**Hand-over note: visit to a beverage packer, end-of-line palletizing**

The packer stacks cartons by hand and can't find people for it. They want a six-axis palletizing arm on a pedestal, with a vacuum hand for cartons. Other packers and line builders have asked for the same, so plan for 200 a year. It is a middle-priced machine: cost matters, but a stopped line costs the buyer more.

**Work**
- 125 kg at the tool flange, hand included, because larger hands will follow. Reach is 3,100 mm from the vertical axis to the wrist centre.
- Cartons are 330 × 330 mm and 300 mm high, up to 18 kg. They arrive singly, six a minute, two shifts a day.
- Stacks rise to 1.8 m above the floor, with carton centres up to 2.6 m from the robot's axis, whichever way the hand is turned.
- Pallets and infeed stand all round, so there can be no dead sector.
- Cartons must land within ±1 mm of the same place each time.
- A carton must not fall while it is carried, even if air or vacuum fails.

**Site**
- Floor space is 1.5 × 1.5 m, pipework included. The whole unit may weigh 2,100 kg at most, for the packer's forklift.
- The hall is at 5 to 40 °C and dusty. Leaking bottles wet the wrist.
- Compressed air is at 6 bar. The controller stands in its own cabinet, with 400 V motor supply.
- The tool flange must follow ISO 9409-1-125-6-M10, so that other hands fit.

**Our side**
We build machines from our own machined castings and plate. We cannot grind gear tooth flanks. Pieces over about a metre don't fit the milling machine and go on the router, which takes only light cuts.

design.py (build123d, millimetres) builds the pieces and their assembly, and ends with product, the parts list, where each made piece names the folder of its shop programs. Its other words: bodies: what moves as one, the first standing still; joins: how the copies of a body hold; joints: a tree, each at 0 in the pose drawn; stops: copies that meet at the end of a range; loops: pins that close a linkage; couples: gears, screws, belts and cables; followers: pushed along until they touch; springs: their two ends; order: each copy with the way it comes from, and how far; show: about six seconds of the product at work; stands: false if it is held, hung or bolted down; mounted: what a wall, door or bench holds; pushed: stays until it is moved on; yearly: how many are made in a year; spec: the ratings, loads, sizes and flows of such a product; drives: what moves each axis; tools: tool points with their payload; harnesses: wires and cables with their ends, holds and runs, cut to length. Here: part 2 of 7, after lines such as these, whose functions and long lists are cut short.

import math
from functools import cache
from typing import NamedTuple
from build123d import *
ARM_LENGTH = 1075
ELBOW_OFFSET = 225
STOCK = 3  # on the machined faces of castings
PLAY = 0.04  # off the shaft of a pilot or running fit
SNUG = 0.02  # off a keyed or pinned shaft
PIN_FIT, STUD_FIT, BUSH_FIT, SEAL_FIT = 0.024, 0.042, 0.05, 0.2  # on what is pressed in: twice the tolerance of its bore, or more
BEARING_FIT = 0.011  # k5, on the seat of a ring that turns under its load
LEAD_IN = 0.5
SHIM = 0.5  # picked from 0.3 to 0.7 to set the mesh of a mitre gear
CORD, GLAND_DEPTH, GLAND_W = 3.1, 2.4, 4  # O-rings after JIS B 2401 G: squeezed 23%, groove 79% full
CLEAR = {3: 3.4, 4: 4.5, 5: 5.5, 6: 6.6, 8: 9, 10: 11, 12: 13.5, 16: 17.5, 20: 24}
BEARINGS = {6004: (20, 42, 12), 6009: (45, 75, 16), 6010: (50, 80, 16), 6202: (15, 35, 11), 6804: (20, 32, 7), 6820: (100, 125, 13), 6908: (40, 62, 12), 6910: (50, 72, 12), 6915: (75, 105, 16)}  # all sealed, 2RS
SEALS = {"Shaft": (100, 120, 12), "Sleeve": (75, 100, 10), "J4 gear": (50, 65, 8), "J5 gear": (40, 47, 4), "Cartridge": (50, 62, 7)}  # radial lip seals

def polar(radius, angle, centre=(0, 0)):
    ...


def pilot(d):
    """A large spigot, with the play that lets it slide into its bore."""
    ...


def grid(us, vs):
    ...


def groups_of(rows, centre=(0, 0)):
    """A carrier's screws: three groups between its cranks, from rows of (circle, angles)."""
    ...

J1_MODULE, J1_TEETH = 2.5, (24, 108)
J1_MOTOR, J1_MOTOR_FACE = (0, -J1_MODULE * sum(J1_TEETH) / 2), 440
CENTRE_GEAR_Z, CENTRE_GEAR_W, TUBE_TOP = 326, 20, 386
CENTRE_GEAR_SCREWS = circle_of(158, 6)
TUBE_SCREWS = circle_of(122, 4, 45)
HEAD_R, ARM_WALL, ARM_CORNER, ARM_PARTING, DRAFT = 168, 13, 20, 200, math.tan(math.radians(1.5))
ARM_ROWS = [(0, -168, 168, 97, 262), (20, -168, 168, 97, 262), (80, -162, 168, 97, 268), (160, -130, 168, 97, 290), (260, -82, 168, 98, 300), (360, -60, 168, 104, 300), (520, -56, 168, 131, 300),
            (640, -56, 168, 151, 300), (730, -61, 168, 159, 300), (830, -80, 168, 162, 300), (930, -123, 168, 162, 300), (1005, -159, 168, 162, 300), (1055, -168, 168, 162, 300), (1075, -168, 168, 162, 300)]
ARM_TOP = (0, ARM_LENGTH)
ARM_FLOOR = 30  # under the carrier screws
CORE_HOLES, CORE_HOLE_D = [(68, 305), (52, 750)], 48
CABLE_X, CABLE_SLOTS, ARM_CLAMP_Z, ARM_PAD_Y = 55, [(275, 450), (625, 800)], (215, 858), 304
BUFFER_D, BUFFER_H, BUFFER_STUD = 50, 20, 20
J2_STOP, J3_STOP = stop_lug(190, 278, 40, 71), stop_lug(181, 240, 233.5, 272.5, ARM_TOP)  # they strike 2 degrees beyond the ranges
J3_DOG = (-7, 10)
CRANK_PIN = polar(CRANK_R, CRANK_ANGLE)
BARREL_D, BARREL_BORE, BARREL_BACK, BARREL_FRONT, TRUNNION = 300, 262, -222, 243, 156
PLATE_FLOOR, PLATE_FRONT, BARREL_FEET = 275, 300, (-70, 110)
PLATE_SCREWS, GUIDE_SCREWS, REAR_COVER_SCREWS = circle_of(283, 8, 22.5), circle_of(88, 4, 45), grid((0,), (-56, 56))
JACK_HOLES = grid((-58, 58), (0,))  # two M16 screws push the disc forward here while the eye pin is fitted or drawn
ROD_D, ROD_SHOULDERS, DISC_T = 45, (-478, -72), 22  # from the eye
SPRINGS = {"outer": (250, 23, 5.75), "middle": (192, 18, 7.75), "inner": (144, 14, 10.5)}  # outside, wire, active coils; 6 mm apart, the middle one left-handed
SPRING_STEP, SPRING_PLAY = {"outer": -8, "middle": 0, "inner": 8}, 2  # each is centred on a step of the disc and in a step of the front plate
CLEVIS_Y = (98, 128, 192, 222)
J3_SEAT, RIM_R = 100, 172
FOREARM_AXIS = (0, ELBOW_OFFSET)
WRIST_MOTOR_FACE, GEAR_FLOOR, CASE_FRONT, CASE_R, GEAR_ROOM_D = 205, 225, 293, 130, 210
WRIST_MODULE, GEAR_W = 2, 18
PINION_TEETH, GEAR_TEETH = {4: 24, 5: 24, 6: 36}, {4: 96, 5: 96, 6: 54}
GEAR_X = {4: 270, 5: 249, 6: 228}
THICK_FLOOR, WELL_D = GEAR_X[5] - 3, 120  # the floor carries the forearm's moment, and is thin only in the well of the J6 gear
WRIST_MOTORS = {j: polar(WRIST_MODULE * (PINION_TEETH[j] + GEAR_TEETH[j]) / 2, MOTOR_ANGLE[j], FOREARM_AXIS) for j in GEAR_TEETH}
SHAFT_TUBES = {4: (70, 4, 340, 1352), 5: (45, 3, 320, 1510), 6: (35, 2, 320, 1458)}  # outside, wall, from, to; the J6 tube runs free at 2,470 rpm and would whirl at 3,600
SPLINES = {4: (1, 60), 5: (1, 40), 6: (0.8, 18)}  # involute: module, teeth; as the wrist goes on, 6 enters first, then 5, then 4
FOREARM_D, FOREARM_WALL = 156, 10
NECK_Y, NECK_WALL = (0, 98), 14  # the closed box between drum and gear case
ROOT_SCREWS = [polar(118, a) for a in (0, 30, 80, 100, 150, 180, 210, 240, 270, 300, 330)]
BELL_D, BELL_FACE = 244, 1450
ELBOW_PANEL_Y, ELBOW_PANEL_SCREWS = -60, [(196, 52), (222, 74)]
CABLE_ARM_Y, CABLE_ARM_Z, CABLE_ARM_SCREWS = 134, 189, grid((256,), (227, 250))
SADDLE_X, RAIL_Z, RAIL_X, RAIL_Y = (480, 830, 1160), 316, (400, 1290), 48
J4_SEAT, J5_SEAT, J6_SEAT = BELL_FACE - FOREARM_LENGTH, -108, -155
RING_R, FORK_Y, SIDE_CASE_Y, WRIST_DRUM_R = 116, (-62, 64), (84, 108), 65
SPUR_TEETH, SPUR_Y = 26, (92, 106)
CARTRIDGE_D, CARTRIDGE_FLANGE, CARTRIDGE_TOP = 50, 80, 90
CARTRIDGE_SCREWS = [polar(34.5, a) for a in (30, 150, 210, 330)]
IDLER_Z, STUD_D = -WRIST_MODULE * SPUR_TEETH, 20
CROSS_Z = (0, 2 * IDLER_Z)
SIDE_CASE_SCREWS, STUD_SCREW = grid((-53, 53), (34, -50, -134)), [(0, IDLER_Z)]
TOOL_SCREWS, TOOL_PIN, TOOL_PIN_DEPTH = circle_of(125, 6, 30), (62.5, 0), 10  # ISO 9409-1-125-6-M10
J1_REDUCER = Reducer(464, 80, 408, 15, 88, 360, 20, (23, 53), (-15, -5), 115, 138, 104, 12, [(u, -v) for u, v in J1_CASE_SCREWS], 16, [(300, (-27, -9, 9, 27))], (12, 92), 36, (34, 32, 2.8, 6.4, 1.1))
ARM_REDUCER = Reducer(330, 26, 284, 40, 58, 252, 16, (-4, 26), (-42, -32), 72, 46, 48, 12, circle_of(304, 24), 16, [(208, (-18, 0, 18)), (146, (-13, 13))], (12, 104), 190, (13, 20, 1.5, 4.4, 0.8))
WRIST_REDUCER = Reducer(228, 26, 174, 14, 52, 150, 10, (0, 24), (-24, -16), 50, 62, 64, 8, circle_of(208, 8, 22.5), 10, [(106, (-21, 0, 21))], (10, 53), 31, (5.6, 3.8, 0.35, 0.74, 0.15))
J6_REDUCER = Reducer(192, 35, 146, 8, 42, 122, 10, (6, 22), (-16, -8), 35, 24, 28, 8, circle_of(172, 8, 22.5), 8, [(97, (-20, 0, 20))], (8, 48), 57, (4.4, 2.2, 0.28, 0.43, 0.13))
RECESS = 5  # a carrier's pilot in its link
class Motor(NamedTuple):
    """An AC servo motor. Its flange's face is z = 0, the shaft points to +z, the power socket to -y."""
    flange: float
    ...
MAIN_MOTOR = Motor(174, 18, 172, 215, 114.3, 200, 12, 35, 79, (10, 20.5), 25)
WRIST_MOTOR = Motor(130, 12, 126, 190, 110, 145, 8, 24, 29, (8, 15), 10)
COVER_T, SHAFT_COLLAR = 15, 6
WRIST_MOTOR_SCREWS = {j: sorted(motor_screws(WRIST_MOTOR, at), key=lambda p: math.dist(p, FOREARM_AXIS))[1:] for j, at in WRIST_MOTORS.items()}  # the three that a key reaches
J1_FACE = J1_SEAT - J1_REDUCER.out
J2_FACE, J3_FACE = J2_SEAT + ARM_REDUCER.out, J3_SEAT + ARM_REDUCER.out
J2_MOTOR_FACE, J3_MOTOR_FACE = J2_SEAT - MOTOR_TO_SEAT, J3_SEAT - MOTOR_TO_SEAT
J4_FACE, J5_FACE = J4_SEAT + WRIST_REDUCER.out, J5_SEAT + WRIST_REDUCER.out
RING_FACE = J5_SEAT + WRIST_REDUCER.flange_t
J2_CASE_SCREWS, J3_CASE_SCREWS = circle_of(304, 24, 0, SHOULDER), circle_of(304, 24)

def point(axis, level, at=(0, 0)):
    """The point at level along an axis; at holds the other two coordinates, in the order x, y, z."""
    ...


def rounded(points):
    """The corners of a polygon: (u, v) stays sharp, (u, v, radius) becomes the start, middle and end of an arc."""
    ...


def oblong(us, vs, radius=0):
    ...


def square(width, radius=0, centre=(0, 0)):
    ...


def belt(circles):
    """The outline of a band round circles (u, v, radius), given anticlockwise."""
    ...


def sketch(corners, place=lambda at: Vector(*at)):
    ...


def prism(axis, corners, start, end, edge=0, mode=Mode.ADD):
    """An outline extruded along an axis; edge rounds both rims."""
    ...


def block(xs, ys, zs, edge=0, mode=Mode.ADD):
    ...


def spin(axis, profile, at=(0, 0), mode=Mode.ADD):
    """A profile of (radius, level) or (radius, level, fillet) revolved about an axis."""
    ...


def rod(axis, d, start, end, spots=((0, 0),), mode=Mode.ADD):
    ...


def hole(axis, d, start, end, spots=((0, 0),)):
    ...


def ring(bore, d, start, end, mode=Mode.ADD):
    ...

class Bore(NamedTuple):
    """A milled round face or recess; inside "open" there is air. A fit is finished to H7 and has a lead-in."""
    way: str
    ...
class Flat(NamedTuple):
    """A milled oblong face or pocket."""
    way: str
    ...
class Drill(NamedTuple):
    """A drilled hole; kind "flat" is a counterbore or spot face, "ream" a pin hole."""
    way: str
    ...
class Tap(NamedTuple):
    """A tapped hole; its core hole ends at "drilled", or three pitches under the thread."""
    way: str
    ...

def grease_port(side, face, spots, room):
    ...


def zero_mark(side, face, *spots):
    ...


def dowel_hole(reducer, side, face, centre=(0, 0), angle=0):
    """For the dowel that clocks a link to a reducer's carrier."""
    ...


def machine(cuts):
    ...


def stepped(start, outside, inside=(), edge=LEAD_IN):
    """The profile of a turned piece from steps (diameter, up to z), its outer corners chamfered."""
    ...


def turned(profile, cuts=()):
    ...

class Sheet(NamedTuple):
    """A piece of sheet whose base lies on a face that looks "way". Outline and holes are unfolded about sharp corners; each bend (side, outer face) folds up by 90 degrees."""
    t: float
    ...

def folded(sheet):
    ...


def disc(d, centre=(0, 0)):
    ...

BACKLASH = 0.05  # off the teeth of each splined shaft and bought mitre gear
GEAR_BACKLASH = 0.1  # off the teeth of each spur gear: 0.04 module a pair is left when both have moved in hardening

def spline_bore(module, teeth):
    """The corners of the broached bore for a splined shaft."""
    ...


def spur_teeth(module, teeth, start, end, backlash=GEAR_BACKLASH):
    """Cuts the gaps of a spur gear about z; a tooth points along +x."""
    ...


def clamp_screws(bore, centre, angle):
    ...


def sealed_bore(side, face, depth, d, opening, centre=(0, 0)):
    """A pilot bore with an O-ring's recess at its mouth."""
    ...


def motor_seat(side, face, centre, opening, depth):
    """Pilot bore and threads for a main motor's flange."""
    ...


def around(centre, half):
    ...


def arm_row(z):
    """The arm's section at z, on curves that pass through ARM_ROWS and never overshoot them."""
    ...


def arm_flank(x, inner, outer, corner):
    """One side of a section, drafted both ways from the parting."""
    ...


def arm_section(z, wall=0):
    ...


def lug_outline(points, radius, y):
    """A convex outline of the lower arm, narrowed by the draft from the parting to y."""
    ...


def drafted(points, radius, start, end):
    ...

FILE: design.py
ARM_HUBS = [((0, 0), J2_FACE, ARM_ROWS[0]), (ARM_TOP, J3_FACE, ARM_ROWS[-1])]
CLEVIS_GAP = [(-125, -125), (-125, 115), (-320, 75), (-320, -100)]
CLEVIS = [(-140, CRANK_PIN[1] - 82), (-140, CRANK_PIN[1] + 96), (CRANK_PIN[0] - 44, CRANK_PIN[1] + 34, 38), (CRANK_PIN[0] - 44, CRANK_PIN[1] - 34, 38)]


@cache
def arm_skin():
    with BuildPart() as arm:
        loft([arm_section(ARM_LENGTH * k / 24) for k in range(25)])
        for (centre, face, row), turn in zip(ARM_HUBS, (1, -1)):
            half = sketch(rounded([(0, row[3]), *arm_flank(HEAD_R, *row[3:], ARM_CORNER), (0, row[4])]), lambda at: point("Z", centre[1], at))
            revolve(half, Axis(point("Y", 0, centre), (0, turn, 0)), 180)
        drafted(CLEVIS, 5, CLEVIS_Y[0] - STOCK, CLEVIS_Y[3] + STOCK)
        drafted(J3_STOP, 5, 104, 206)
        drafted(J2_STOP, 5, 22, 206)
        for z in ARM_CLAMP_Z:
            drafted([(CABLE_X - 40, z - 22), (CABLE_X + 40, z - 22), (CABLE_X + 40, z + 22), (CABLE_X - 40, z + 22)], 8, 270, ARM_PAD_Y)
        for centre, face, row in ARM_HUBS:
            spin("Y", [(0, face - RECESS - STOCK), (139, face - RECESS - STOCK), (142, row[3] + 5), (0, row[3] + 5)], centre)
    return arm.part


@cache
def hub_room(centre, face):
    """The recess over a carrier's screws."""
    with BuildPart(mode=Mode.PRIVATE) as room:
        floor = face + ARM_FLOOR + 2
        spin("Y", [(0, floor + 13), (36, floor + 13, 6), (42, floor, 6), (134, floor, 12), (143, 305), (140, 360), (0, 360)], centre)
    return room.part


@cache
def arm_casting():
    with BuildPart() as arm:
        add(arm_skin())
        add([arm_room(), clevis_room(), *[hub_room(centre, face) for centre, face, _ in ARM_HUBS]], mode=Mode.SUBTRACT)
    return arm.part


@cache
def arm_room():
    """The hollow of the arm, with its cable slots and core holes."""
    with BuildPart() as room:
        loft([arm_section(130 + 815 * k / 18, ARM_WALL) for k in range(19)])
        hole("Y", 2 * (HEAD_R - 12), 0, 400, [(0, 0), ARM_TOP])
        for z0, z1 in CABLE_SLOTS:
            drafted([(CABLE_X - 36, z0), (CABLE_X + 36, z0), (CABLE_X + 36, z1), (CABLE_X - 36, z1)], 34, 270, 340)
        for at in CORE_HOLES:
            y = arm_row(at[1])[2]
            spin("Y", [(0, y - 35), (CORE_HOLE_D / 2 - 2, y - 35), (CORE_HOLE_D / 2 + 2, y + 30), (0, y + 30)], at)
    return room.part


@cache
def clevis_room():
    with BuildPart() as room:
        drafted(CLEVIS_GAP, 10, *CLEVIS_Y[1:3])
        spin("Y", [(0, 90), (HEAD_R + 4, 90), (HEAD_R + 7, 200), (0, 200)], mode=Mode.SUBTRACT)
    return room.part


def hub_cuts(centre, face):
    screws, floor = groups_of(ARM_REDUCER.carrier_rows, centre), face + ARM_FLOOR
    return [Bore("-Y", face - RECESS - STOCK, face - RECESS, 284, [centre]), Bore("-Y", face - RECESS, face, ARM_REDUCER.out_d, [centre], fit=True),
            Drill("-Y", face, floor + 3, CLEAR[16], screws), dowel_hole(ARM_REDUCER, "-Y", face, centre), Drill("+Y", floor + 3, floor, 28, screws, "flat"), grease_port("+Y", floor + 15, [centre], face - 1)]


def buffer_seat(points, a, b, y):
    """On a lug's drafted flank from corner a to corner b, by its inner end."""
    low, high = ([point("Y", level, lug_outline(points, 0, level)[k][:2]) for k in (a, b)] for level in (y, y + 10))
    inner, outer = low[::-1] if a else low
    return Plane(inner + (outer - inner).normalized() * (BUFFER_D / 2 + 1), low[1] - low[0], (high[0] - low[0]).cross(low[1] - low[0])).location


HUB_CUTS = [hub_cuts(centre, face) for centre, face, _ in ARM_HUBS]
CLEVIS_CUTS = [Bore("-Y", CLEVIS_Y[0] - STOCK, CLEVIS_Y[0], 62, [CRANK_PIN]), Bore("-Y", CLEVIS_Y[0], CLEVIS_Y[3] + STOCK + 1, 40, [CRANK_PIN], fit=True), Bore("+Y", CLEVIS_Y[3] + STOCK, CLEVIS_Y[3], 62, [CRANK_PIN])]
BUFFER_SEATS = [buffer_seat(lug, a, a + 1, y) for lug, y in ((J2_STOP, 47), (J3_STOP, 131)) for a in (0, 2)]
BUFFER_TAP = Tap("+Z", 0, -BUFFER_STUD - 3, 10)
ARM_JIG = [Tap("+Y", ARM_PAD_Y, ARM_PAD_Y - 14, 6, [at for z in ARM_CLAMP_Z for at in clamp_screws(24, (CABLE_X, z), 0)]),
           zero_mark("+X", HEAD_R, (ARM_PARTING - 10, 0)), zero_mark("-X", -HEAD_R, (ARM_PARTING - 10, ARM_LENGTH))]


def make_lower_arm():
    with BuildPart() as arm:
        add(arm_casting())
        machine([*HUB_CUTS[0], *HUB_CUTS[1], *CLEVIS_CUTS, *ARM_JIG])
        with Locations(*BUFFER_SEATS):
            machine([BUFFER_TAP])
    return arm.part


# ================================================================ elbow housing
ELBOW_DRUM = [(0, -10), (112, -10, 14), (124, 36, 10), (146, 44, 8), (151, 60, 4), (RIM_R, 62, 8), (RIM_R, J3_SEAT + 35, 2), (0, J3_SEAT + 35)]
ELBOW_NECK = [(60, -70), (286, 100), (286, 150), (212, 150), (212, 250), (185, 250, 30), (-10, 112)]
NECK_ROOM, NECK_CORE_HOLES = [(60, -50), (238, 84, 8), (186, 100, 14), (186, 232, 14), (0, 100)], [(150, 160)]
NECK_FLARE = {160: [(2, 130), (96, 155), (96.5, 200), (96, 229), (2, 229)], 214: [(-15, 120), (97, 152), (131, 205), (131, 257), (-15, 257)]}  # sections by x: the neck spreads to the case's rim
DOG_WEB = [polar(165, -45), (*polar(236, J3_DOG[0] - 2), 10), (262, 92), (160, 20)]  # braces the stop dog on the drum and the neck
DRUM_RIB, DRUM_RIB_ANGLES = [(108, -2), (127, -2, 6), (144, 52), (108, 52)], (90, 120, 150, 180, 210, 270, 300)
J3_INLET = grease_port("-Y", 0, [(-56, -111)], 57)
CASE_PORTS = [grease_port("-Y", WRIST_MOTORS[j][0] - 58, [(237, WRIST_MOTORS[j][1])], WRIST_MOTORS[j][0] - 25) for j in (4, 6)]
CASE_BOSSES = Tap("-Y", -138, -126, 6, grid((270,), (238, 302)))


@cache
def neck_room():
    with BuildPart() as room:
        prism("Y", rounded(NECK_ROOM), NECK_Y[0] + NECK_WALL, NECK_Y[1] - NECK_WALL, 6)
        spin("Y", ELBOW_DRUM, mode=Mode.SUBTRACT)
        rod("Y", 50, NECK_Y[1] - 2 * NECK_WALL, NECK_Y[1] + 20, NECK_CORE_HOLES)
    return room.part


@cache
def elbow_casting():
    left, upper, lower = (WRIST_MOTORS[j] for j in (5, 4, 6))
    with BuildPart() as elbow:
        prism("Y", rounded(ELBOW_NECK), *NECK_Y, 8)
        loft([sketch(rounded([(*at, 0 if k == 2 else 10) for k, at in enumerate(corners)]), lambda at: point("X", x, at)) for x, corners in NECK_FLARE.items()], ruled=True)
        add(neck_room(), mode=Mode.SUBTRACT)
        # drum over the J3 reducer, with a boss for every other case screw
        spin("Y", ELBOW_DRUM)
        with Locations(*[point("Y", 0, at) for at in J3_CASE_SCREWS[::2]]):
            spin("Y", [(0, 50), (13, 50, 4), (16, 82), (0, 82)])
        spin("Y", [(0, J3_INLET.top), (12, J3_INLET.top, 2), (14, 45), (0, 45)], *J3_INLET.spots)
        prism("Y", square(182, 24), J3_MOTOR_FACE - STOCK, J3_MOTOR_FACE + 26, 2.5)
        first, last = J3_DOG
        prism("Y", rounded([(*polar(r, a), 5) for r, a in ((169, first), (238, first), (238, last), (169, last))]), 66, 156, 4)  # stop dog
        prism("Y", rounded(DOG_WEB), 64, J3_SEAT + 1, 5)
        with Locations(*[Rot(0, -angle, 0) for angle in DRUM_RIB_ANGLES]):
            prism("Z", rounded(DRUM_RIB), -8, 8, 5)
        # gear case and motor plate
        prism("X", belt([(*FOREARM_AXIS, CASE_R), (*left, 56), (*upper, 56), (*lower, 56)]), WRIST_MOTOR_FACE + 8, CASE_FRONT + STOCK, 2.5)
        h = WRIST_MOTOR.flange / 2 + 1
        prism("X", rounded([(lower[0] - h, lower[1] - h, 16), (60, lower[1] - h, 40), (left[0] + h, left[1] - h - 30, 40), (left[0] + h, left[1] + h, 16), (upper[0] - h, upper[1] + h, 16), (lower[0] - h, lower[1] + h, 60)]), WRIST_MOTOR_FACE - STOCK, GEAR_FLOOR - 2, 2.5)
        block((242, 291), (100, CABLE_ARM_Y), (205, 262), 4)
        for cut in (*CASE_PORTS, CASE_BOSSES):
            for at in cut.spots:
                spin("Y", [(0, cut.top), (cut.d + 1, cut.top, 2), (cut.d + 3, cut.top + 18), (0, cut.top + 18)], at)
        for at in ELBOW_PANEL_SCREWS:
            spin("Y", [(0, ELBOW_PANEL_Y), (10, ELBOW_PANEL_Y, 2), (13, 5), (0, 5)], at)
        # gear rooms
        spin("Y", [(0, -45), (38, -45), (38, 4), (92, 8, 10), (106, 54), (138, 56, 1), (138, J3_SEAT + STOCK), (163, J3_SEAT + STOCK), (163, 145), (0, 145)], mode=Mode.SUBTRACT)
        hole("X", GEAR_ROOM_D - 2 * STOCK, THICK_FLOOR + STOCK, 300, [FOREARM_AXIS])
        hole("X", WELL_D - 2 * STOCK, GEAR_FLOOR + STOCK, 300, [FOREARM_AXIS])
        for j, at in WRIST_MOTORS.items():
            hole("X", WRIST_MODULE * PINION_TEETH[j] + 12, WRIST_MOTOR_FACE - STOCK - 1, max(GEAR_X[j] + GEAR_W, THICK_FLOOR + STOCK) + 2, [at])
    return elbow.part


J3_THROUGH = J3_CASE_SCREWS[8:22:2]  # these holes come out through their bosses
ELBOW_CUTS = [
    Flat("+X", CASE_FRONT + STOCK, CASE_FRONT, (-146, 138), (88, 386)),
    Bore("+X", CASE_FRONT, THICK_FLOOR, GEAR_ROOM_D, [FOREARM_AXIS], WELL_D - 10, True),
    Bore("+X", THICK_FLOOR, GEAR_FLOOR, WELL_D, [FOREARM_AXIS]),
    Bore("+X", GEAR_FLOOR, GEAR_FLOOR - 12, BEARINGS[6004][1], [FOREARM_AXIS], fit=True),
    Drill("+X", GEAR_FLOOR - 12, GEAR_FLOOR - 13, 34, [FOREARM_AXIS], "flat"),
    Tap("+X", CASE_FRONT, CASE_FRONT - 24, 10, [(u, v + ELBOW_OFFSET) for u, v in ROOT_SCREWS]),
    Flat("-X", WRIST_MOTOR_FACE - STOCK, WRIST_MOTOR_FACE, (-152, 152), (257, 394)),
    Flat("-X", WRIST_MOTOR_FACE - STOCK, WRIST_MOTOR_FACE, (-152, -16), (119, 275), 8),
    *[cut for at in WRIST_MOTORS.values() for cut in sealed_bore("-X", WRIST_MOTOR_FACE, 6, WRIST_MOTOR.pilot, 56, at)],
    Tap("-X", WRIST_MOTOR_FACE, WRIST_MOTOR_FACE + 15, WRIST_MOTOR.screw, [at for spots in WRIST_MOTOR_SCREWS.values() for at in spots], GEAR_FLOOR - 3),
    Bore("+Y", J3_SEAT + 35, J3_SEAT, 334, open=270),
    Bore("+Y", J3_SEAT, J3_SEAT - ARM_REDUCER.back - GLAND_DEPTH, ARM_REDUCER.case_d, open=262, fit=True),
    Tap("+Y", J3_SEAT, J3_SEAT - 28, 12, J3_THROUGH, 40),
    Tap("+Y", J3_SEAT, J3_SEAT - 28, 12, [at for at in J3_CASE_SCREWS if at not in J3_THROUGH]),
    Flat("-Y", J3_MOTOR_FACE - STOCK, J3_MOTOR_FACE, *around((0, 0), 93)),
    *motor_seat("-Y", J3_MOTOR_FACE, (0, 0), 70, 20),
]
ELBOW_JIG = [J3_INLET, *CASE_PORTS, CASE_BOSSES, zero_mark("-X", -RIM_R, (88, 0)),
             Tap("-Y", ELBOW_PANEL_Y, ELBOW_PANEL_Y + 16, 8, ELBOW_PANEL_SCREWS), Tap("+Y", CABLE_ARM_Y, CABLE_ARM_Y - 18, 8, CABLE_ARM_SCREWS)]


def make_elbow_housing():
    with BuildPart() as elbow:
        add(elbow_casting())
        machine(ELBOW_CUTS + ELBOW_JIG)
    return elbow.part


# ================================================================ forearm: one casting along z, its saddles toward +y
BORE_R, ROOT_START, ROOT_BACK, SADDLE_TOP = FOREARM_D / 2 - FOREARM_WALL, CASE_FRONT - 4, CASE_FRONT + 20, RAIL_Z - ELBOW_OFFSET
BELL_SEAL, ROOT_SEAL, SADDLE_SCREWS = (1385, 1395), (314, 324), (-16, 16)
ROOT_SEAT_D = 210  # outside it the flange's back is faced for the washers
BELL_PORT = grease_port("+X", 114, [(0, 1421)], 70)
BELL_CONE, BELL_DRAIN = Pos(0, -100, 1400) * Rot(135, 0, 0), grease_port("+Z", 0, [(0, 0)], -38)


def wrist_reducer_seat(face):
    """Profile of the pilot bore for a wrist reducer's case, with its O-ring's recess."""
    r, recess = WRIST_REDUCER.case_d / 2, face - GLAND_DEPTH
    return [(r + GLAND_W, face), (r + GLAND_W, recess), (r + LEAD_IN, recess), (r, recess - LEAD_IN), (r, face - 15)]


@cache
def forearm_casting():
    r, start, end = FOREARM_D / 2, ROOT_START - STOCK, BELL_FACE + STOCK
    with BuildPart() as forearm:
        spin("Z", [(46, start), (GEAR_ROOM_D / 2 + STOCK, start), (GEAR_ROOM_D / 2 + STOCK, CASE_FRONT - STOCK), (CASE_R, CASE_FRONT - STOCK), (CASE_R, ROOT_BACK + STOCK, 2), (98, ROOT_BACK + STOCK, 8), (r, 345, 30),
                   (r, 1378, 40), (114, 1414, 4), (114, 1427), (BELL_D / 2, 1429, 3), (BELL_D / 2, end), (78, end), (78, 1410, 6), (70, BELL_SEAL[1] + 1, 6), (45, BELL_SEAL[1] + 1), (45, BELL_SEAL[0] - 6, 3), (BORE_R, 1360, 20),
                   (BORE_R, 352, 20), (46, ROOT_SEAL[1] + 6, 3)])
        for x in SADDLE_X:
            prism("Z", rounded([(-34, r - 9), (34, r - 9), (30, SADDLE_TOP + STOCK, 3), (-30, SADDLE_TOP + STOCK, 3)]), x - 15, x + 15, 2)
    return forearm.part


FOREARM_CUTS = [
    Bore("+Z", BELL_FACE + STOCK, BELL_FACE, BELL_D + 4, open=150),
    *sealed_bore("+Z", BELL_FACE, 15, WRIST_REDUCER.case_d, 150),
    Bore("+Z", BELL_SEAL[1] + 1, BELL_SEAL[0], SEALS["Sleeve"][1], open=88, fit=True),
    Tap("+Z", BELL_FACE, BELL_FACE - 16, 8, WRIST_REDUCER.case_spots),
    Bore("-Z", ROOT_START - STOCK, ROOT_START, 2 * CASE_R, open=90),
    Bore("-Z", ROOT_START, 312, BEARINGS[6915][1], open=90, fit=True),
    Bore("-Z", 312, ROOT_SEAL[1], SEALS["Sleeve"][1], open=90, fit=True),
    Drill("-Z", CASE_FRONT - STOCK, ROOT_BACK + STOCK + 1, CLEAR[10], ROOT_SCREWS),
    *[Flat("+Y", SADDLE_TOP + STOCK, SADDLE_TOP, (-36, 36), (x - 24, x + 24)) for x in SADDLE_X],
]
FOREARM_JIG = [BELL_PORT, Tap("+Y", SADDLE_TOP, SADDLE_TOP - 14, 8, grid(SADDLE_SCREWS, SADDLE_X)), zero_mark("+Y", BELL_D / 2, (0, BELL_FACE - 10))]


def make_forearm():
    with BuildPart() as forearm:
        add(forearm_casting())
        machine(FOREARM_CUTS + FOREARM_JIG)
        with Locations(BELL_CONE):
            machine([BELL_DRAIN])
        ring(pilot(GEAR_ROOM_D), 2 * CASE_R, ROOT_START, CASE_FRONT, Mode.SUBTRACT)
        ring(ROOT_SEAT_D, 2 * CASE_R, ROOT_BACK, ROOT_BACK + STOCK, Mode.SUBTRACT)
    return forearm.part


# ================================================================ wrist housing and yoke
NECK_END, HOUSING_SIDE = J4_FACE - RECESS, J5_FACE - RECESS + 1


J5_CARRIER_SCREWS = [(-u, v) for u, v in groups_of(WRIST_REDUCER.carrier_rows)]  # turned to miss the neck's bore
# Module, teeth, face, bore, hub, mounting distance. The small ones carry 10 N m rated and 25 N m peak, the large ones 32 and 79
LARGE_MITRE, SMALL_MITRE = (2.5, 26, 12, 40, 54, 52), (2.5, 18, 10, 17, 28, 34)
NECK_BEARINGS, STUB_BEARINGS, CROSS_BEARINGS = (LARGE_MITRE[-1], 119), (SMALL_MITRE[-1], 183), (SMALL_MITRE[-1], CARTRIDGE_TOP - BEARINGS[6004][2])
DRUM_END = FORK_Y[1] - 4
SUPPORT_SEAT = DRUM_END - BEARINGS[6010][2]  # this bearing carries the yoke's second cheek
CARTRIDGE_SEAL_Y = SUPPORT_SEAT - 0.5 - SEALS["Cartridge"][2]  # the seal behind it holds the mitres' grease


@cache
def wrist_casting():
    with BuildPart() as housing:
        spin("X", [(0, NECK_END - STOCK), (88, NECK_END - STOCK), (90, -194, 5), (62, -184, 10), (46, -160), (0, -160)])
        prism("X", oblong((-50, 50), (-48, 48), 30), -185, 0)
        spin("Y", [(0, HOUSING_SIDE - STOCK), (83, HOUSING_SIDE - STOCK), (83, -42, 5), (WRIST_DRUM_R, -35, 6), (WRIST_DRUM_R, 40, 10), (54, DRUM_END, 4), (0, DRUM_END)])
        block((-222, -196), (-16, 16), (70, 106), 4)  # mastering lug
        spin("X", [(0, NECK_END - 10), (34.5, NECK_END - 10), (34.5, -27), (29, -24), (29, 0), (0, 0)], mode=Mode.SUBTRACT)
        hole("Y", 66, HOUSING_SIDE - 10, -24)
        spin("Y", [(0, -30), (31, -30), (31, -20), (47, -20, 8), (47, 24, 8), (28, 33), (28, 70), (0, 70)], mode=Mode.SUBTRACT)
    return housing.part


WRIST_CUTS = [
    Bore("-Y", HOUSING_SIDE - STOCK, HOUSING_SIDE, 170, open=60),
    Bore("-Y", HOUSING_SIDE, J5_FACE, WRIST_REDUCER.out_d, open=60, fit=True),
    Bore("-Y", J5_FACE, -21.5, 72),
    Tap("-Y", J5_FACE, J5_FACE + 23, 10, J5_CARRIER_SCREWS, J5_FACE + 26),
    dowel_hole(WRIST_REDUCER, "-Y", J5_FACE, angle=180),
    Bore("+Y", DRUM_END, SUPPORT_SEAT, BEARINGS[6010][1], open=54, fit=True),
    Bore("+Y", SUPPORT_SEAT, SUPPORT_SEAT - 0.5, 73, open=54),
    Bore("+Y", SUPPORT_SEAT - 0.5, CARTRIDGE_SEAL_Y, SEALS["Cartridge"][1], open=54, fit=True),
    Bore("-X", NECK_END - STOCK, NECK_END, 180, open=60),
    Bore("-X", NECK_END, J4_FACE, WRIST_REDUCER.out_d, open=60, fit=True),
    Bore("-X", J4_FACE, -27, 71, open=69),
    Bore("-X", J4_FACE, SHIM - NECK_BEARINGS[0], BEARINGS[6009][1], open=71, fit=True),
    Tap("-X", J4_FACE, J4_FACE + 23, 10, groups_of(WRIST_REDUCER.carrier_rows)),
    dowel_hole(WRIST_REDUCER, "-X", J4_FACE),
]
WRIST_PORTS = [grease_port("+X", WRIST_DRUM_R, [(10, 0)], 28), grease_port("-Z", -WRIST_DRUM_R, [(0, 10)], -28)]
WRIST_JIG = [*WRIST_PORTS, zero_mark("+Z", 106, (-209, 0)), zero_mark("+Z", WRIST_DRUM_R, (0, 0))]


def make_wrist_housing():
    with BuildPart() as housing:
        add(wrist_casting())
        machine(WRIST_CUTS + WRIST_JIG)
    return housing.part


BRIDGE_TOP, BRIDGE_FOOT = (40, -92), (90, -130)  # the bridge between the cheeks is as deep as the neck lets it be at the ends of J5
BRIDGE_SLOPE = math.degrees(math.atan2(BRIDGE_TOP[1] - BRIDGE_FOOT[1], BRIDGE_FOOT[0] - BRIDGE_TOP[0]))
BRIDGE_FACES = [Pos(side * BRIDGE_TOP[0], 0, BRIDGE_TOP[1]) * Rot(0, side * BRIDGE_SLOPE, 0) * Pos(side * 12, 0, 0) for side in (1, -1)]
BRIDGE_PORT = grease_port("+Z", 0, [(0, -8)], -50)
SIDE_CASE_PORTS = [grease_port(side, sign * 63, [(97, z)], sign * 38) for side, sign, z in (("+X", 1, -84), ("-X", -1, -16))]
CHEEK_PORT = grease_port("-Y", RING_FACE - STOCK, [(0, -124)], -24)
POCKET_R = CARTRIDGE_FLANGE / 2 + 2

@cache
def yoke_casting():
    (top_x, top_z), (foot_x, foot_z), cast_r = BRIDGE_TOP, BRIDGE_FOOT, POCKET_R - STOCK
    with BuildPart() as yoke:
        prism("Y", rounded([(-foot_x, J6_SEAT + 2), (foot_x, J6_SEAT + 2), (foot_x, foot_z, 8), (top_x, top_z, 8), (-top_x, top_z, 8), (-foot_x, foot_z, 8)]), FORK_Y[0] - 12, FORK_Y[1] + 12)
        rod("Z", 208, J6_SEAT, 0, mode=Mode.INTERSECT)
        spin("Z", [(0, J6_SEAT - STOCK), (106, J6_SEAT - STOCK), (106, -143, 3), (72, -126, 10), (0, -126)])
        prism("Y", belt([(0, 0, RING_R), (-58, -138, 10), (58, -138, 10)]), RING_FACE - STOCK, FORK_Y[0], 2.5)
        prism("Y", rounded([(-63, J6_SEAT + 1, 8), (63, J6_SEAT + 1, 8), (63, 56, 30), (-63, 56, 30)]), FORK_Y[1], SIDE_CASE_Y[1] + STOCK, 2.5)
        prism("Y", disc(68, (0, CROSS_Z[1])), -30, FORK_Y[1] + 10, 4)
        block((-60, 60), (FORK_Y[0] - 6, FORK_Y[0] + 9), (-134, -76), 3)
        hole("Y", WRIST_REDUCER.case_d - 2 * STOCK, -90, -55)
        hole("Y", WRIST_REDUCER.case_d + 2, FORK_Y[0] - 0.5, FORK_Y[0] + 12)
        hole("Z", 118, -165, -140)
        hole("Z", 48, -145, CROSS_Z[1] - 7)
        hole("Y", CARTRIDGE_D - 7, 1, 120, grid((0,), CROSS_Z))
        prism("Y", belt([(0, z, cast_r) for z in CROSS_Z]), SIDE_CASE_Y[0] + STOCK, 120, mode=Mode.SUBTRACT)
    return yoke.part


YOKE_CUTS = [
    Bore("-Z", J6_SEAT - STOCK, J6_SEAT, 216, open=110),
    *sealed_bore("-Z", J6_SEAT, 9, J6_REDUCER.case_d, 110),
    Bore("-Z", J6_SEAT + 9, -137, 124),
    Bore("-Z", -137, CROSS_Z[1] - 4, 54),
    Tap("-Z", J6_SEAT, J6_SEAT + 15, 8, J6_REDUCER.case_spots, J6_SEAT + 17.5),
    Bore("-Y", RING_FACE - STOCK, RING_FACE, 2 * RING_R + 4, open=160),
    Bore("-Y", RING_FACE, FORK_Y[0] + 1, WRIST_REDUCER.case_d, open=160, fit=True),
    Tap("-Y", RING_FACE, FORK_Y[0], 8, WRIST_REDUCER.case_spots, FORK_Y[0] + 5),
    Flat("+Y", SIDE_CASE_Y[1] + STOCK, SIDE_CASE_Y[1], (-68, 68), (-160, 62)),
    Flat("+Y", SIDE_CASE_Y[1], SIDE_CASE_Y[0], (-POCKET_R, POCKET_R), (CROSS_Z[1] - POCKET_R, POCKET_R), POCKET_R - 2),
    Bore("+Y", SIDE_CASE_Y[0], FORK_Y[1] - 1, CARTRIDGE_D, fit=True),
    Bore("+Y", SIDE_CASE_Y[0], -2, CARTRIDGE_D, [(0, CROSS_Z[1])], fit=True),
    Drill("+Y", SIDE_CASE_Y[0], FORK_Y[1] - 2, STUD_D, STUD_SCREW, "ream"),
    Tap("+Y", SIDE_CASE_Y[0], SIDE_CASE_Y[0] - 13, 5, [(u, v + z) for z in CROSS_Z for u, v in CARTRIDGE_SCREWS]),
    Tap("+Y", SIDE_CASE_Y[1], SIDE_CASE_Y[1] - 14, 6, SIDE_CASE_SCREWS),
]
YOKE_JIG = [CHEEK_PORT, *SIDE_CASE_PORTS, zero_mark("+X", RING_R, (FORK_Y[0] - 10, 0)), zero_mark("+X", 106, (0, J6_SEAT + 5))]


def make_yoke():
    with BuildPart() as yoke:
        add(yoke_casting())
        machine(YOKE_CUTS + YOKE_JIG)
        with Locations(*BRIDGE_FACES):
            machine([BRIDGE_PORT])
    return yoke.part


# Grease from the middle plug passes the open input bearing.
COVER_H, COVER_R, COVER_FLANGE = 44, 94.5, 9
J5_COVER = [(0, -COVER_H), (COVER_R, -COVER_H, 10), (COVER_R, -COVER_FLANGE, 1.5), (113, -COVER_FLANGE, 1), (113, 0), *wrist_reducer_seat(0), (84, -15), (84, -26), (21.5, -26), (21, -26.5), (21, -32), (19, -32), (19, -34), (0, -34)]
COVER_PORTS = [Tap("-Z", -COVER_H, -34, 10), grease_port("+Y", COVER_R, [(0, -20.5)], 80)]
J5_COVER_CUTS = [Drill("+Z", 0, -COVER_FLANGE - 1, CLEAR[8], WRIST_REDUCER.case_spots), *COVER_PORTS]


def make_j5_cover():
    return turned(J5_COVER, J5_COVER_CUTS)


# ================================================================ J1 gearing
def tip_d(module, teeth):
    return module * (teeth + 2)


TUBE_FOOT, TUBE_HEAD, CABLE_BORE = J1_FACE - 8, TUBE_TOP + 6, 90
CABLE_TUBE = stepped(TUBE_FOOT, [(140, J1_FACE), (J1_REDUCER.hollow - PLAY, 298), (100 - PLAY, TUBE_HEAD)], [(CABLE_BORE, TUBE_HEAD)], 0.8)
TUBE_CUTS = [Drill("-Z", TUBE_FOOT, J1_FACE + 1, CLEAR[6], TUBE_SCREWS)]
# A bush rounds each mouth of the cable tube. Its bead snaps into a groove, which holds it when the acetal shrinks in the cold
BEAD_D, BEAD_SPAN, BEAD_RAMP, BEAD_ROOM = CABLE_BORE + 1, (11, 15), 3, 0.2  # the span is measured from the mouth
TUBE_BUSH = [(40, -BEAD_SPAN[1]), (CABLE_BORE / 2 - 0.3, -BEAD_SPAN[1]), (BEAD_D / 2, BEAD_RAMP - BEAD_SPAN[1]), (BEAD_D / 2, 0), (49.5, 0), (49.5, 7, 2), (40, 7, 7)]
BUSH_NECK = (CABLE_BORE - 2 * PLAY, -BEAD_SPAN[0], 0)  # diameter, from, to
BEAD_GROOVES = [(BEAD_D + 2 * BEAD_ROOM, mouth + inward * (BEAD_SPAN[0] - BEAD_ROOM), mouth + inward * (BEAD_SPAN[1] + BEAD_ROOM)) for mouth, inward in ((TUBE_FOOT, 1), (TUBE_HEAD, -1))]
CENTRE_GEAR = stepped(0, [(tip_d(J1_MODULE, J1_TEETH[1]), CENTRE_GEAR_W)], [(136, CENTRE_GEAR_W)])
CENTRE_GEAR_CUTS = [Drill("+Z", CENTRE_GEAR_W, -1, CLEAR[8], CENTRE_GEAR_SCREWS)]


def make_cable_tube():
    with BuildPart() as tube:
        spin("Z", CABLE_TUBE)
        for groove in BEAD_GROOVES:
            hole("Z", *groove)
        machine(TUBE_CUTS)
    return tube.part


def make_tube_bush():
    d, start, end = BUSH_NECK
    with BuildPart() as liner:
        spin("Z", TUBE_BUSH)
        ring(d, BEAD_D, start, end, Mode.SUBTRACT)
    return liner.part


def geared(profile, module, teeth, start, end, cuts=(), backlash=GEAR_BACKLASH):
    with BuildPart() as gear:
        spin("Z", profile)
        machine(cuts)
        spur_teeth(module, teeth, start, end, backlash)
    return gear.part


def make_centre_gear():
    return geared(CENTRE_GEAR, J1_MODULE, J1_TEETH[1], 0, CENTRE_GEAR_W, CENTRE_GEAR_CUTS)


class Pinion(NamedTuple):
    """A pinion on a motor's keyed shaft, measured from the motor's flange."""
    motor: Motor
    module: float
    teeth: int
    hub: float
    recess: float
    start: float
    end: float

    @property
    def profile(self):
        return stepped(SHAFT_COLLAR, [(self.hub, self.start), (tip_d(self.module, self.teeth), self.end)], [(self.motor.shaft, self.motor.shaft_end + 1), (self.recess, self.end)])


PINIONS = {1: Pinion(MAIN_MOTOR, J1_MODULE, J1_TEETH[0], 52, 43, J1_MOTOR_FACE - CENTRE_GEAR_Z - CENTRE_GEAR_W - 2, J1_MOTOR_FACE - CENTRE_GEAR_Z + 2),
           **{j: Pinion(WRIST_MOTOR, WRIST_MODULE, PINION_TEETH[j], 41, 32, x - WRIST_MOTOR_FACE, x - WRIST_MOTOR_FACE + GEAR_W) for j, x in GEAR_X.items()}}
KEY_ROOM = 0.3


def pinion(spec):
    width, top = spec.motor.key
    with BuildPart() as gear:
        spin("Z", spec.profile)
        block((0, top + KEY_ROOM), (-width / 2, width / 2), (0, spec.motor.shaft_end + 1), mode=Mode.SUBTRACT)
        spur_teeth(spec.module, spec.teeth, spec.start, spec.end)
    return gear.part


def make_j1_pinion():
    return pinion(PINIONS[1])


def make_j4_pinion():
    return pinion(PINIONS[4])


def make_j5_pinion():
    return pinion(PINIONS[5])


def make_j6_pinion():
    return pinion(PINIONS[6])


# ================================================================ three stacked gears and their concentric shafts
TUBE_LAP = 15  # a tube is centred on a close spigot or in a close socket before it is welded
TUBE_BORES = {j: d - 2 * wall + 0.5 for j, (d, wall, *_) in SHAFT_TUBES.items()}  # ground where a spigot enters
TUBE_NECKS = {j: d - 0.5 - PLAY for j, (d, *_) in SHAFT_TUBES.items()}  # ground where it enters a socket
TUBE_JOINTS = {4: ("spigot", "socket"), 5: ("socket", "socket"), 6: ("spigot", "spigot")}  # at the gear, at the sleeve
SLEEVE_RELIEF, SLEEVE_SOFT = 20, 28  # from the tube's end: the splines begin, the hardening begins
GEAR_SEAL_X = {j: GEAR_X[j] + 13 for j in (4, 5)}  # behind each gear's bearing a lip seal closes the gap to the next shaft


def gear_blank(j, start, behind, shoulder, journal, inside=()):
    d, _, weld, _ = SHAFT_TUBES[j]
    outside = [*behind, (tip_d(WRIST_MODULE, GEAR_TEETH[j]), GEAR_X[j] + GEAR_W), shoulder, journal]
    if TUBE_JOINTS[j][0] == "socket":
        return stepped(start, [*outside, (SLEEVE_SIZES[j][0], weld + TUBE_LAP)], [*[(bore, end or weld) for bore, end in inside], (TUBE_NECKS[j] + PLAY, weld + TUBE_LAP)])
    return stepped(start, [*outside, (d, weld), (TUBE_BORES[j] - PLAY, weld + TUBE_LAP)], [(bore, end or weld + TUBE_LAP) for bore, end in inside])


def seal_seat(j):
    _, d, width = SEALS[f"J{j} gear"]
    return d, GEAR_SEAL_X[j] + width


def sleeve_profile(j):
    """From the tube's end; the mouth flares past the splines' roots."""
    (module, teeth), (d, length) = SPLINES[j], SLEEVE_SIZES[j]
    r, bore, flare = d / 2, module * (teeth / 2 - 0.875), 2.5 * module
    mouth = [(r, length - 1), (r - 0.5, length), (bore + flare, length), (bore, length - flare), (bore, SLEEVE_RELIEF + flare), (bore + flare, SLEEVE_RELIEF)]
    socket, spigot = (TUBE_NECKS[j] + PLAY) / 2, (TUBE_BORES[j] - PLAY) / 2
    if TUBE_JOINTS[j][1] == "socket":
        return [*mouth, (bore + flare, 0), (socket, 0), (socket, -TUBE_LAP), (r, -TUBE_LAP)]
    return [*mouth, (bore + flare, -TUBE_LAP), (spigot, -TUBE_LAP), (spigot, 0), (r - 1, 0), (r, 1)]


def tube_seats(j):
    """The ground ends of a tube: joint, from, to."""
    *_, start, end = SHAFT_TUBES[j]
    return zip(TUBE_JOINTS[j], (start, end - TUBE_LAP - 1), (start + TUBE_LAP + 1, end))


SLEEVE_SIZES = {4: (75 - PLAY, 65), 5: (49, 65), 6: (35, 75)}  # outside, length past the tube; each gear's bearing slides on over its sleeve
SLEEVES = {j: sleeve_profile(j) for j in SLEEVE_SIZES}
WRIST_GEARS = {4: gear_blank(4, GEAR_X[4], [], (84, 296), (75 + BEARING_FIT, ROOT_SEAL[1] + 3), [(72, 282), seal_seat(4), (54, None)]),
               5: gear_blank(5, GEAR_X[5], [], (56, 270), (50 + BEARING_FIT, 293), [(62, 261), (56, GEAR_SEAL_X[5]), seal_seat(5), (41, None)]),
               6: gear_blank(6, GEAR_FLOOR - 12, [(20 + BEARING_FIT, GEAR_FLOOR), (26, GEAR_X[6])], (46, 249), (40 + BEARING_FIT, 268))}


def wrist_gear(j):
    return geared(WRIST_GEARS[j], WRIST_MODULE, GEAR_TEETH[j], GEAR_X[j], GEAR_X[j] + GEAR_W)


def drive_tube(j):
    d, wall, start, end = SHAFT_TUBES[j]
    with BuildPart() as tube:
        ring(d - 2 * wall, d, start, end)
        for joint, first, last in tube_seats(j):
            if joint == "spigot":
                hole("Z", TUBE_BORES[j], first, last)
            else:
                ring(TUBE_NECKS[j], 2 * d, first, last, Mode.SUBTRACT)
    return tube.part


def drive_sleeve(j):
    with BuildPart() as sleeve:
        spin("Z", SLEEVES[j])
        prism("Z", rounded(spline_bore(*SPLINES[j])), -TUBE_LAP, SLEEVE_SIZES[j][1], mode=Mode.SUBTRACT)
    return sleeve.part


def make_j4_gear():
    return wrist_gear(4)


def make_j5_gear():
    return wrist_gear(5)


def make_j6_gear():
    return wrist_gear(6)


def make_j4_tube():
    return drive_tube(4)


def make_j5_tube():
    return drive_tube(5)


def make_j6_tube():
    return drive_tube(6)


def make_j4_sleeve():
    return drive_sleeve(4)


def make_j5_sleeve():
    return drive_sleeve(5)


def make_j6_sleeve():
    return drive_sleeve(6)


# ================================================================ inside the wrist, measured from a mitre gear's apex
LARGE_PIN_AT, SMALL_PIN_AT = LARGE_MITRE[-1] - 5, SMALL_MITRE[-1] - 5
SMALL_SEAT_START, SMALL_SEAT = 17.5, (SMALL_MITRE[3] - SNUG, SMALL_MITRE[-1])
SPINDLE_THREAD, SPINDLE_SPLINE, STUB_SPLINE = (132, 147), (161, 190), (210, 240)
J5_SPINDLE = stepped(STUB_BEARINGS[0], [(40 - SNUG, NECK_BEARINGS[0]), (45, SPINDLE_THREAD[1]), (tip_d(*SPLINES[5]), SPINDLE_SPLINE[1])], [(32, STUB_BEARINGS[0] + 7), (26, STUB_BEARINGS[1]), (32, SPINDLE_SPLINE[1])])
SPINDLE_CUTS = [Drill("+X", 20, 12, 5, [(0, LARGE_PIN_AT)], "ream"), Drill("-X", -20, -12, 5, [(0, LARGE_PIN_AT)], "ream")]
STUB_COLLAR, CLIP_AT = SPINDLE_SPLINE[1] + 5, STUB_BEARINGS[1] + BEARINGS[6804][2]
STUB_D, STUB_SHOULDERS = 22, (STUB_BEARINGS[0] + BEARINGS[6804][2], STUB_BEARINGS[1] - 0.5)  # each bearing is pressed on from its own end, by its inner ring
J6_STUB = stepped(SMALL_SEAT_START, [SMALL_SEAT, (20 + BEARING_FIT, STUB_SHOULDERS[0]), (STUB_D, STUB_SHOULDERS[1]), (20 + BEARING_FIT, STUB_COLLAR), (tip_d(*SPLINES[6]), STUB_SPLINE[1]), (12, STUB_SPLINE[1] + 7)], edge=0.9)
GROOVES = {5: [(37, SPINDLE_THREAD[1], SPINDLE_SPLINE[0])], 6: [(12, STUB_COLLAR, STUB_SPLINE[0]), (19, CLIP_AT, CLIP_AT + 1.3)]}  # for the hob and for a circlip DIN 471: diameter, from, to
CROSS_SHAFT = stepped(SMALL_SEAT_START, [SMALL_SEAT, (20 + BEARING_FIT, CARTRIDGE_TOP), (26, SPUR_Y[0]), (tip_d(WRIST_MODULE, SPUR_TEETH), SPUR_Y[1])])
SMALL_PIN_HOLE = [Drill("+X", 8.5, -9.5, 5, [(0, SMALL_PIN_AT)], "ream")]
BETWEEN_BEARINGS = (CROSS_BEARINGS[0] + BEARINGS[6004][2], CROSS_BEARINGS[1])
# A cross shaft's two bearings stand against the shoulder in their cartridge, which is screwed to the yoke over a shim.
CARTRIDGE = stepped(CROSS_BEARINGS[0], [(CARTRIDGE_D - SNUG, SIDE_CASE_Y[0] + SHIM), (CARTRIDGE_FLANGE, CARTRIDGE_TOP)], [(42, BETWEEN_BEARINGS[0]), (37, BETWEEN_BEARINGS[1]), (42, CARTRIDGE_TOP)])
CARTRIDGE_CUTS = [Drill("+Z", CARTRIDGE_TOP, SIDE_CASE_Y[0], CLEAR[5], CARTRIDGE_SCREWS)]
CARTRIDGE_SHIM = Sheet(SHIM, "+Z", SIDE_CASE_Y[0], disc(CARTRIDGE_FLANGE), [(CLEAR[5], CARTRIDGE_SCREWS), (CARTRIDGE_D + 0.4, [(0, 0)])])
# The first shim sets the mesh. The second is then picked to bring the retainer flush with the carrier's seat, so the two sum to 1 mm and the outer rings are shut in at any setting.
NECK_SHIMS = (NECK_BEARINGS[0] - SHIM, NECK_BEARINGS[1] + BEARINGS[6009][2])
NECK_SHIM = Sheet(SHIM, "+Z", 0, disc(74.7), [(69.5, [(0, 0)])])
IDLER = stepped(SPUR_Y[0], [(tip_d(WRIST_MODULE, SPUR_TEETH), SPUR_Y[1])], [(35 - BEARING_FIT, SPUR_Y[0] + 11), (28, SPUR_Y[1])])
# The idler's stud is held at both ends: pressed through the yoke's cheek, and screwed to the side case's cover.
IDLER_STUD = stepped(FORK_Y[1], [(STUD_D + STUD_FIT, SIDE_CASE_Y[0]), (23, CARTRIDGE_TOP), (20, SPUR_Y[0]), (15, SIDE_CASE_Y[1])])
STUD_TAP = Tap("+Z", SIDE_CASE_Y[1], SIDE_CASE_Y[1] - 14, 6)
INNER_SPACER = stepped(NECK_BEARINGS[0] + BEARINGS[6009][2], [(53, NECK_BEARINGS[1])], [(45.2, NECK_BEARINGS[1])])
OUTER_SPACER = stepped(NECK_BEARINGS[0] + BEARINGS[6009][2], [(74.8, NECK_BEARINGS[1])], [(67, NECK_BEARINGS[1])])
RETAINER = stepped(NECK_SHIMS[1] + SHIM, [(74.8, -J4_FACE)], [(67, -J4_FACE)])
CROSS_SPACER = stepped(BETWEEN_BEARINGS[0], [(26, BETWEEN_BEARINGS[1])], [(20.2, BETWEEN_BEARINGS[1])])
TOOL_FLANGE = stepped(0, [(160 - PLAY, 22)], [(80, 6), (0, 18), (J6_REDUCER.out_d, 22)])  # its web closes the J6 reducer's grease room
FLANGE_SCREWS = groups_of(J6_REDUCER.carrier_rows)
FLANGE_CUTS = [Drill("-Z", 0, 9, 14, FLANGE_SCREWS, "flat"), Drill("-Z", 9, 19, CLEAR[8], FLANGE_SCREWS), Tap("-Z", 0, 17, 10, TOOL_SCREWS, 23), Drill("-Z", 0, TOOL_PIN_DEPTH, 10, [TOOL_PIN], "ream"),
               dowel_hole(J6_REDUCER, "-Z", 0)._replace(floor=19)]


def splined(profile, j, span, cuts):
    with BuildPart() as shaft:
        add(geared(profile, *SPLINES[j], *span, cuts, BACKLASH))
        for d, start, end in GROOVES[j]:
            spin("Z", [(d / 2, start), (d, start), (d, end), (d / 2, end)], mode=Mode.SUBTRACT)
    return shaft.part


def make_j5_spindle():
    return splined(J5_SPINDLE, 5, SPINDLE_SPLINE, SPINDLE_CUTS)


def make_j6_stub():
    return splined(J6_STUB, 6, STUB_SPLINE, SMALL_PIN_HOLE)


def make_cartridge():
    return turned(CARTRIDGE, CARTRIDGE_CUTS)


def make_cartridge_shim():
    return folded(CARTRIDGE_SHIM)


def make_neck_shim():
    return folded(NECK_SHIM)


def make_cross_shaft():
    return geared(CROSS_SHAFT, WRIST_MODULE, SPUR_TEETH, *SPUR_Y, SMALL_PIN_HOLE)


def make_idler():
    return geared(IDLER, WRIST_MODULE, SPUR_TEETH, *SPUR_Y)


def make_idler_stud():
    return turned(IDLER_STUD, [STUD_TAP])


def make_inner_spacer():
    return turned(INNER_SPACER)


def make_outer_spacer():
    return turned(OUTER_SPACER)


def make_retainer():
    return turned(RETAINER)


def make_cross_spacer():
    return turned(CROSS_SPACER)


def make_tool_flange():
    return turned(TOOL_FLANGE, FLANGE_CUTS)


SIDE_CASE_COVER = Sheet(5, "+Y", SIDE_CASE_Y[1], rounded([(-61, -151, 8), (61, -151, 8), (61, 54, 28), (-61, 54, 28)]), [(CLEAR[6], SIDE_CASE_SCREWS + STUD_SCREW)])


def make_side_case_cover():
    return folded(SIDE_CASE_COVER)


# ================================================================ balancer, along z from the pivot
COLLAR_D, COLLAR_Z, LIFTING_TAP = 308, 188, Tap("-X", -162, -145, 12, [(0, 214)])


@cache
def barrel_skin():
    with BuildPart() as skin:
        spin("Z", [(0, BARREL_BACK), (76, BARREL_BACK), (78, BARREL_BACK + 2), (91, BARREL_BACK + 2.5, 2), (94, BARREL_BACK + 7, 2), (118, BARREL_BACK + 9, 24), (BARREL_D / 2, BARREL_BACK + 46, 44),
                   (BARREL_D / 2, COLLAR_Z - 5, 3), (COLLAR_D / 2, COLLAR_Z, 3), (COLLAR_D / 2, BARREL_FRONT + STOCK), (0, BARREL_FRONT + STOCK)])
        spin("X", [(0, -140), (26, -140), (21, LIFTING_TAP.top, 3), (0, LIFTING_TAP.top)], *LIFTING_TAP.spots)
        for side in (1, -1):
            spin("Y", [(0, side * 135), (48, side * 135), (44, side * (TRUNNION + STOCK), 2), (0, side * (TRUNNION + STOCK))])
            for z in BARREL_FEET:  # feet that it stands on when it is off the arm
                spin("Y", [(0, 0), (20, 0), (17, side * 112, 5), (0, side * 112)], (128, z))
    return skin.part


@cache
def barrel_room():
    with BuildPart() as room:
        spin("Z", [(0, BARREL_BACK - 10), (40, BARREL_BACK - 10), (40, BARREL_BACK + 20), (108, BARREL_BACK + 22, 12), (BARREL_BORE / 2, BARREL_BACK + 46, 20), (BARREL_BORE / 2, BARREL_FRONT + 10), (0, BARREL_FRONT + 10)])
    return room.part


BARREL_CUTS = [
    Bore("+Z", BARREL_FRONT + STOCK, BARREL_FRONT, COLLAR_D + 6, open=250),
    Bore("+Z", BARREL_FRONT, BARREL_FRONT - 6, 266, open=250, fit=True),
    Tap("+Z", BARREL_FRONT, BARREL_FRONT - 24, 8, PLATE_SCREWS),
    Tap("-Z", BARREL_BACK, BARREL_BACK + 12, 6, REAR_COVER_SCREWS),
    Tap("-Z", BARREL_BACK, BARREL_BACK + 22, 16, JACK_HOLES),
    *[cut for name, side in (("+Y", 1), ("-Y", -1)) for cut in (Bore(name, side * (TRUNNION + STOCK), side * TRUNNION, 96), Bore(name, side * TRUNNION, side * 126, 48, fit=True))],
]


def make_barrel():
    with BuildPart() as barrel:
        add(barrel_skin())
        add(barrel_room(), mode=Mode.SUBTRACT)
        machine([*BARREL_CUTS, LIFTING_TAP])
    return barrel.part


GUIDE_FLANGE, WIPER, GALLERY = PLATE_FRONT + 10, (53, 7), PLATE_FRONT - 5
GUIDE_NIPPLE = Tap("+Z", GUIDE_FLANGE, PLATE_FRONT, 8, [(0, 38)])  # it feeds a gallery round the guide
FRONT_PLATE = stepped(BARREL_FRONT - 5, [(266 - 2 * PLAY, BARREL_FRONT), (312, PLATE_FRONT)], [*[(d + 2 * SPRING_PLAY, PLATE_FLOOR + SPRING_STEP[name]) for name, (d, *_) in SPRINGS.items()], (64, GALLERY), (78, PLATE_FRONT)], 1)
PLATE_CUTS = [Drill("+Z", PLATE_FRONT, PLATE_FRONT - 14, 15, PLATE_SCREWS, "flat"), Drill("+Z", PLATE_FRONT - 14, BARREL_FRONT - 1, CLEAR[8], PLATE_SCREWS), Tap("+Z", PLATE_FRONT, PLATE_FRONT - 13, 6, GUIDE_SCREWS, PLATE_FRONT - 14.5)]
ROD_GUIDE = stepped(190, [(64 - PLAY, PLATE_FRONT), (104, GUIDE_FLANGE)], [(ROD_D, GUIDE_FLANGE - WIPER[1]), (WIPER[0], GUIDE_FLANGE)], 1)
GUIDE_CUTS = [Drill("+Z", GUIDE_FLANGE, PLATE_FRONT - 1, CLEAR[6], GUIDE_SCREWS), GUIDE_NIPPLE,
              *[Drill(side, sign * 32, sign * 21, 4, [(0, GALLERY + 1.5)]) for side, sign in (("+X", 1), ("-X", -1))]]
ROD_THREADS = [(ROD_SHOULDERS[0] - 48, ROD_SHOULDERS[0] - 18), (ROD_SHOULDERS[1] + 5, ROD_SHOULDERS[1] + 32)]
BALANCER_ROD = stepped(ROD_THREADS[0][0], [(30, ROD_SHOULDERS[0]), (ROD_D - 2 * PLAY, ROD_SHOULDERS[1]), (30, ROD_THREADS[1][1])], edge=1.5)
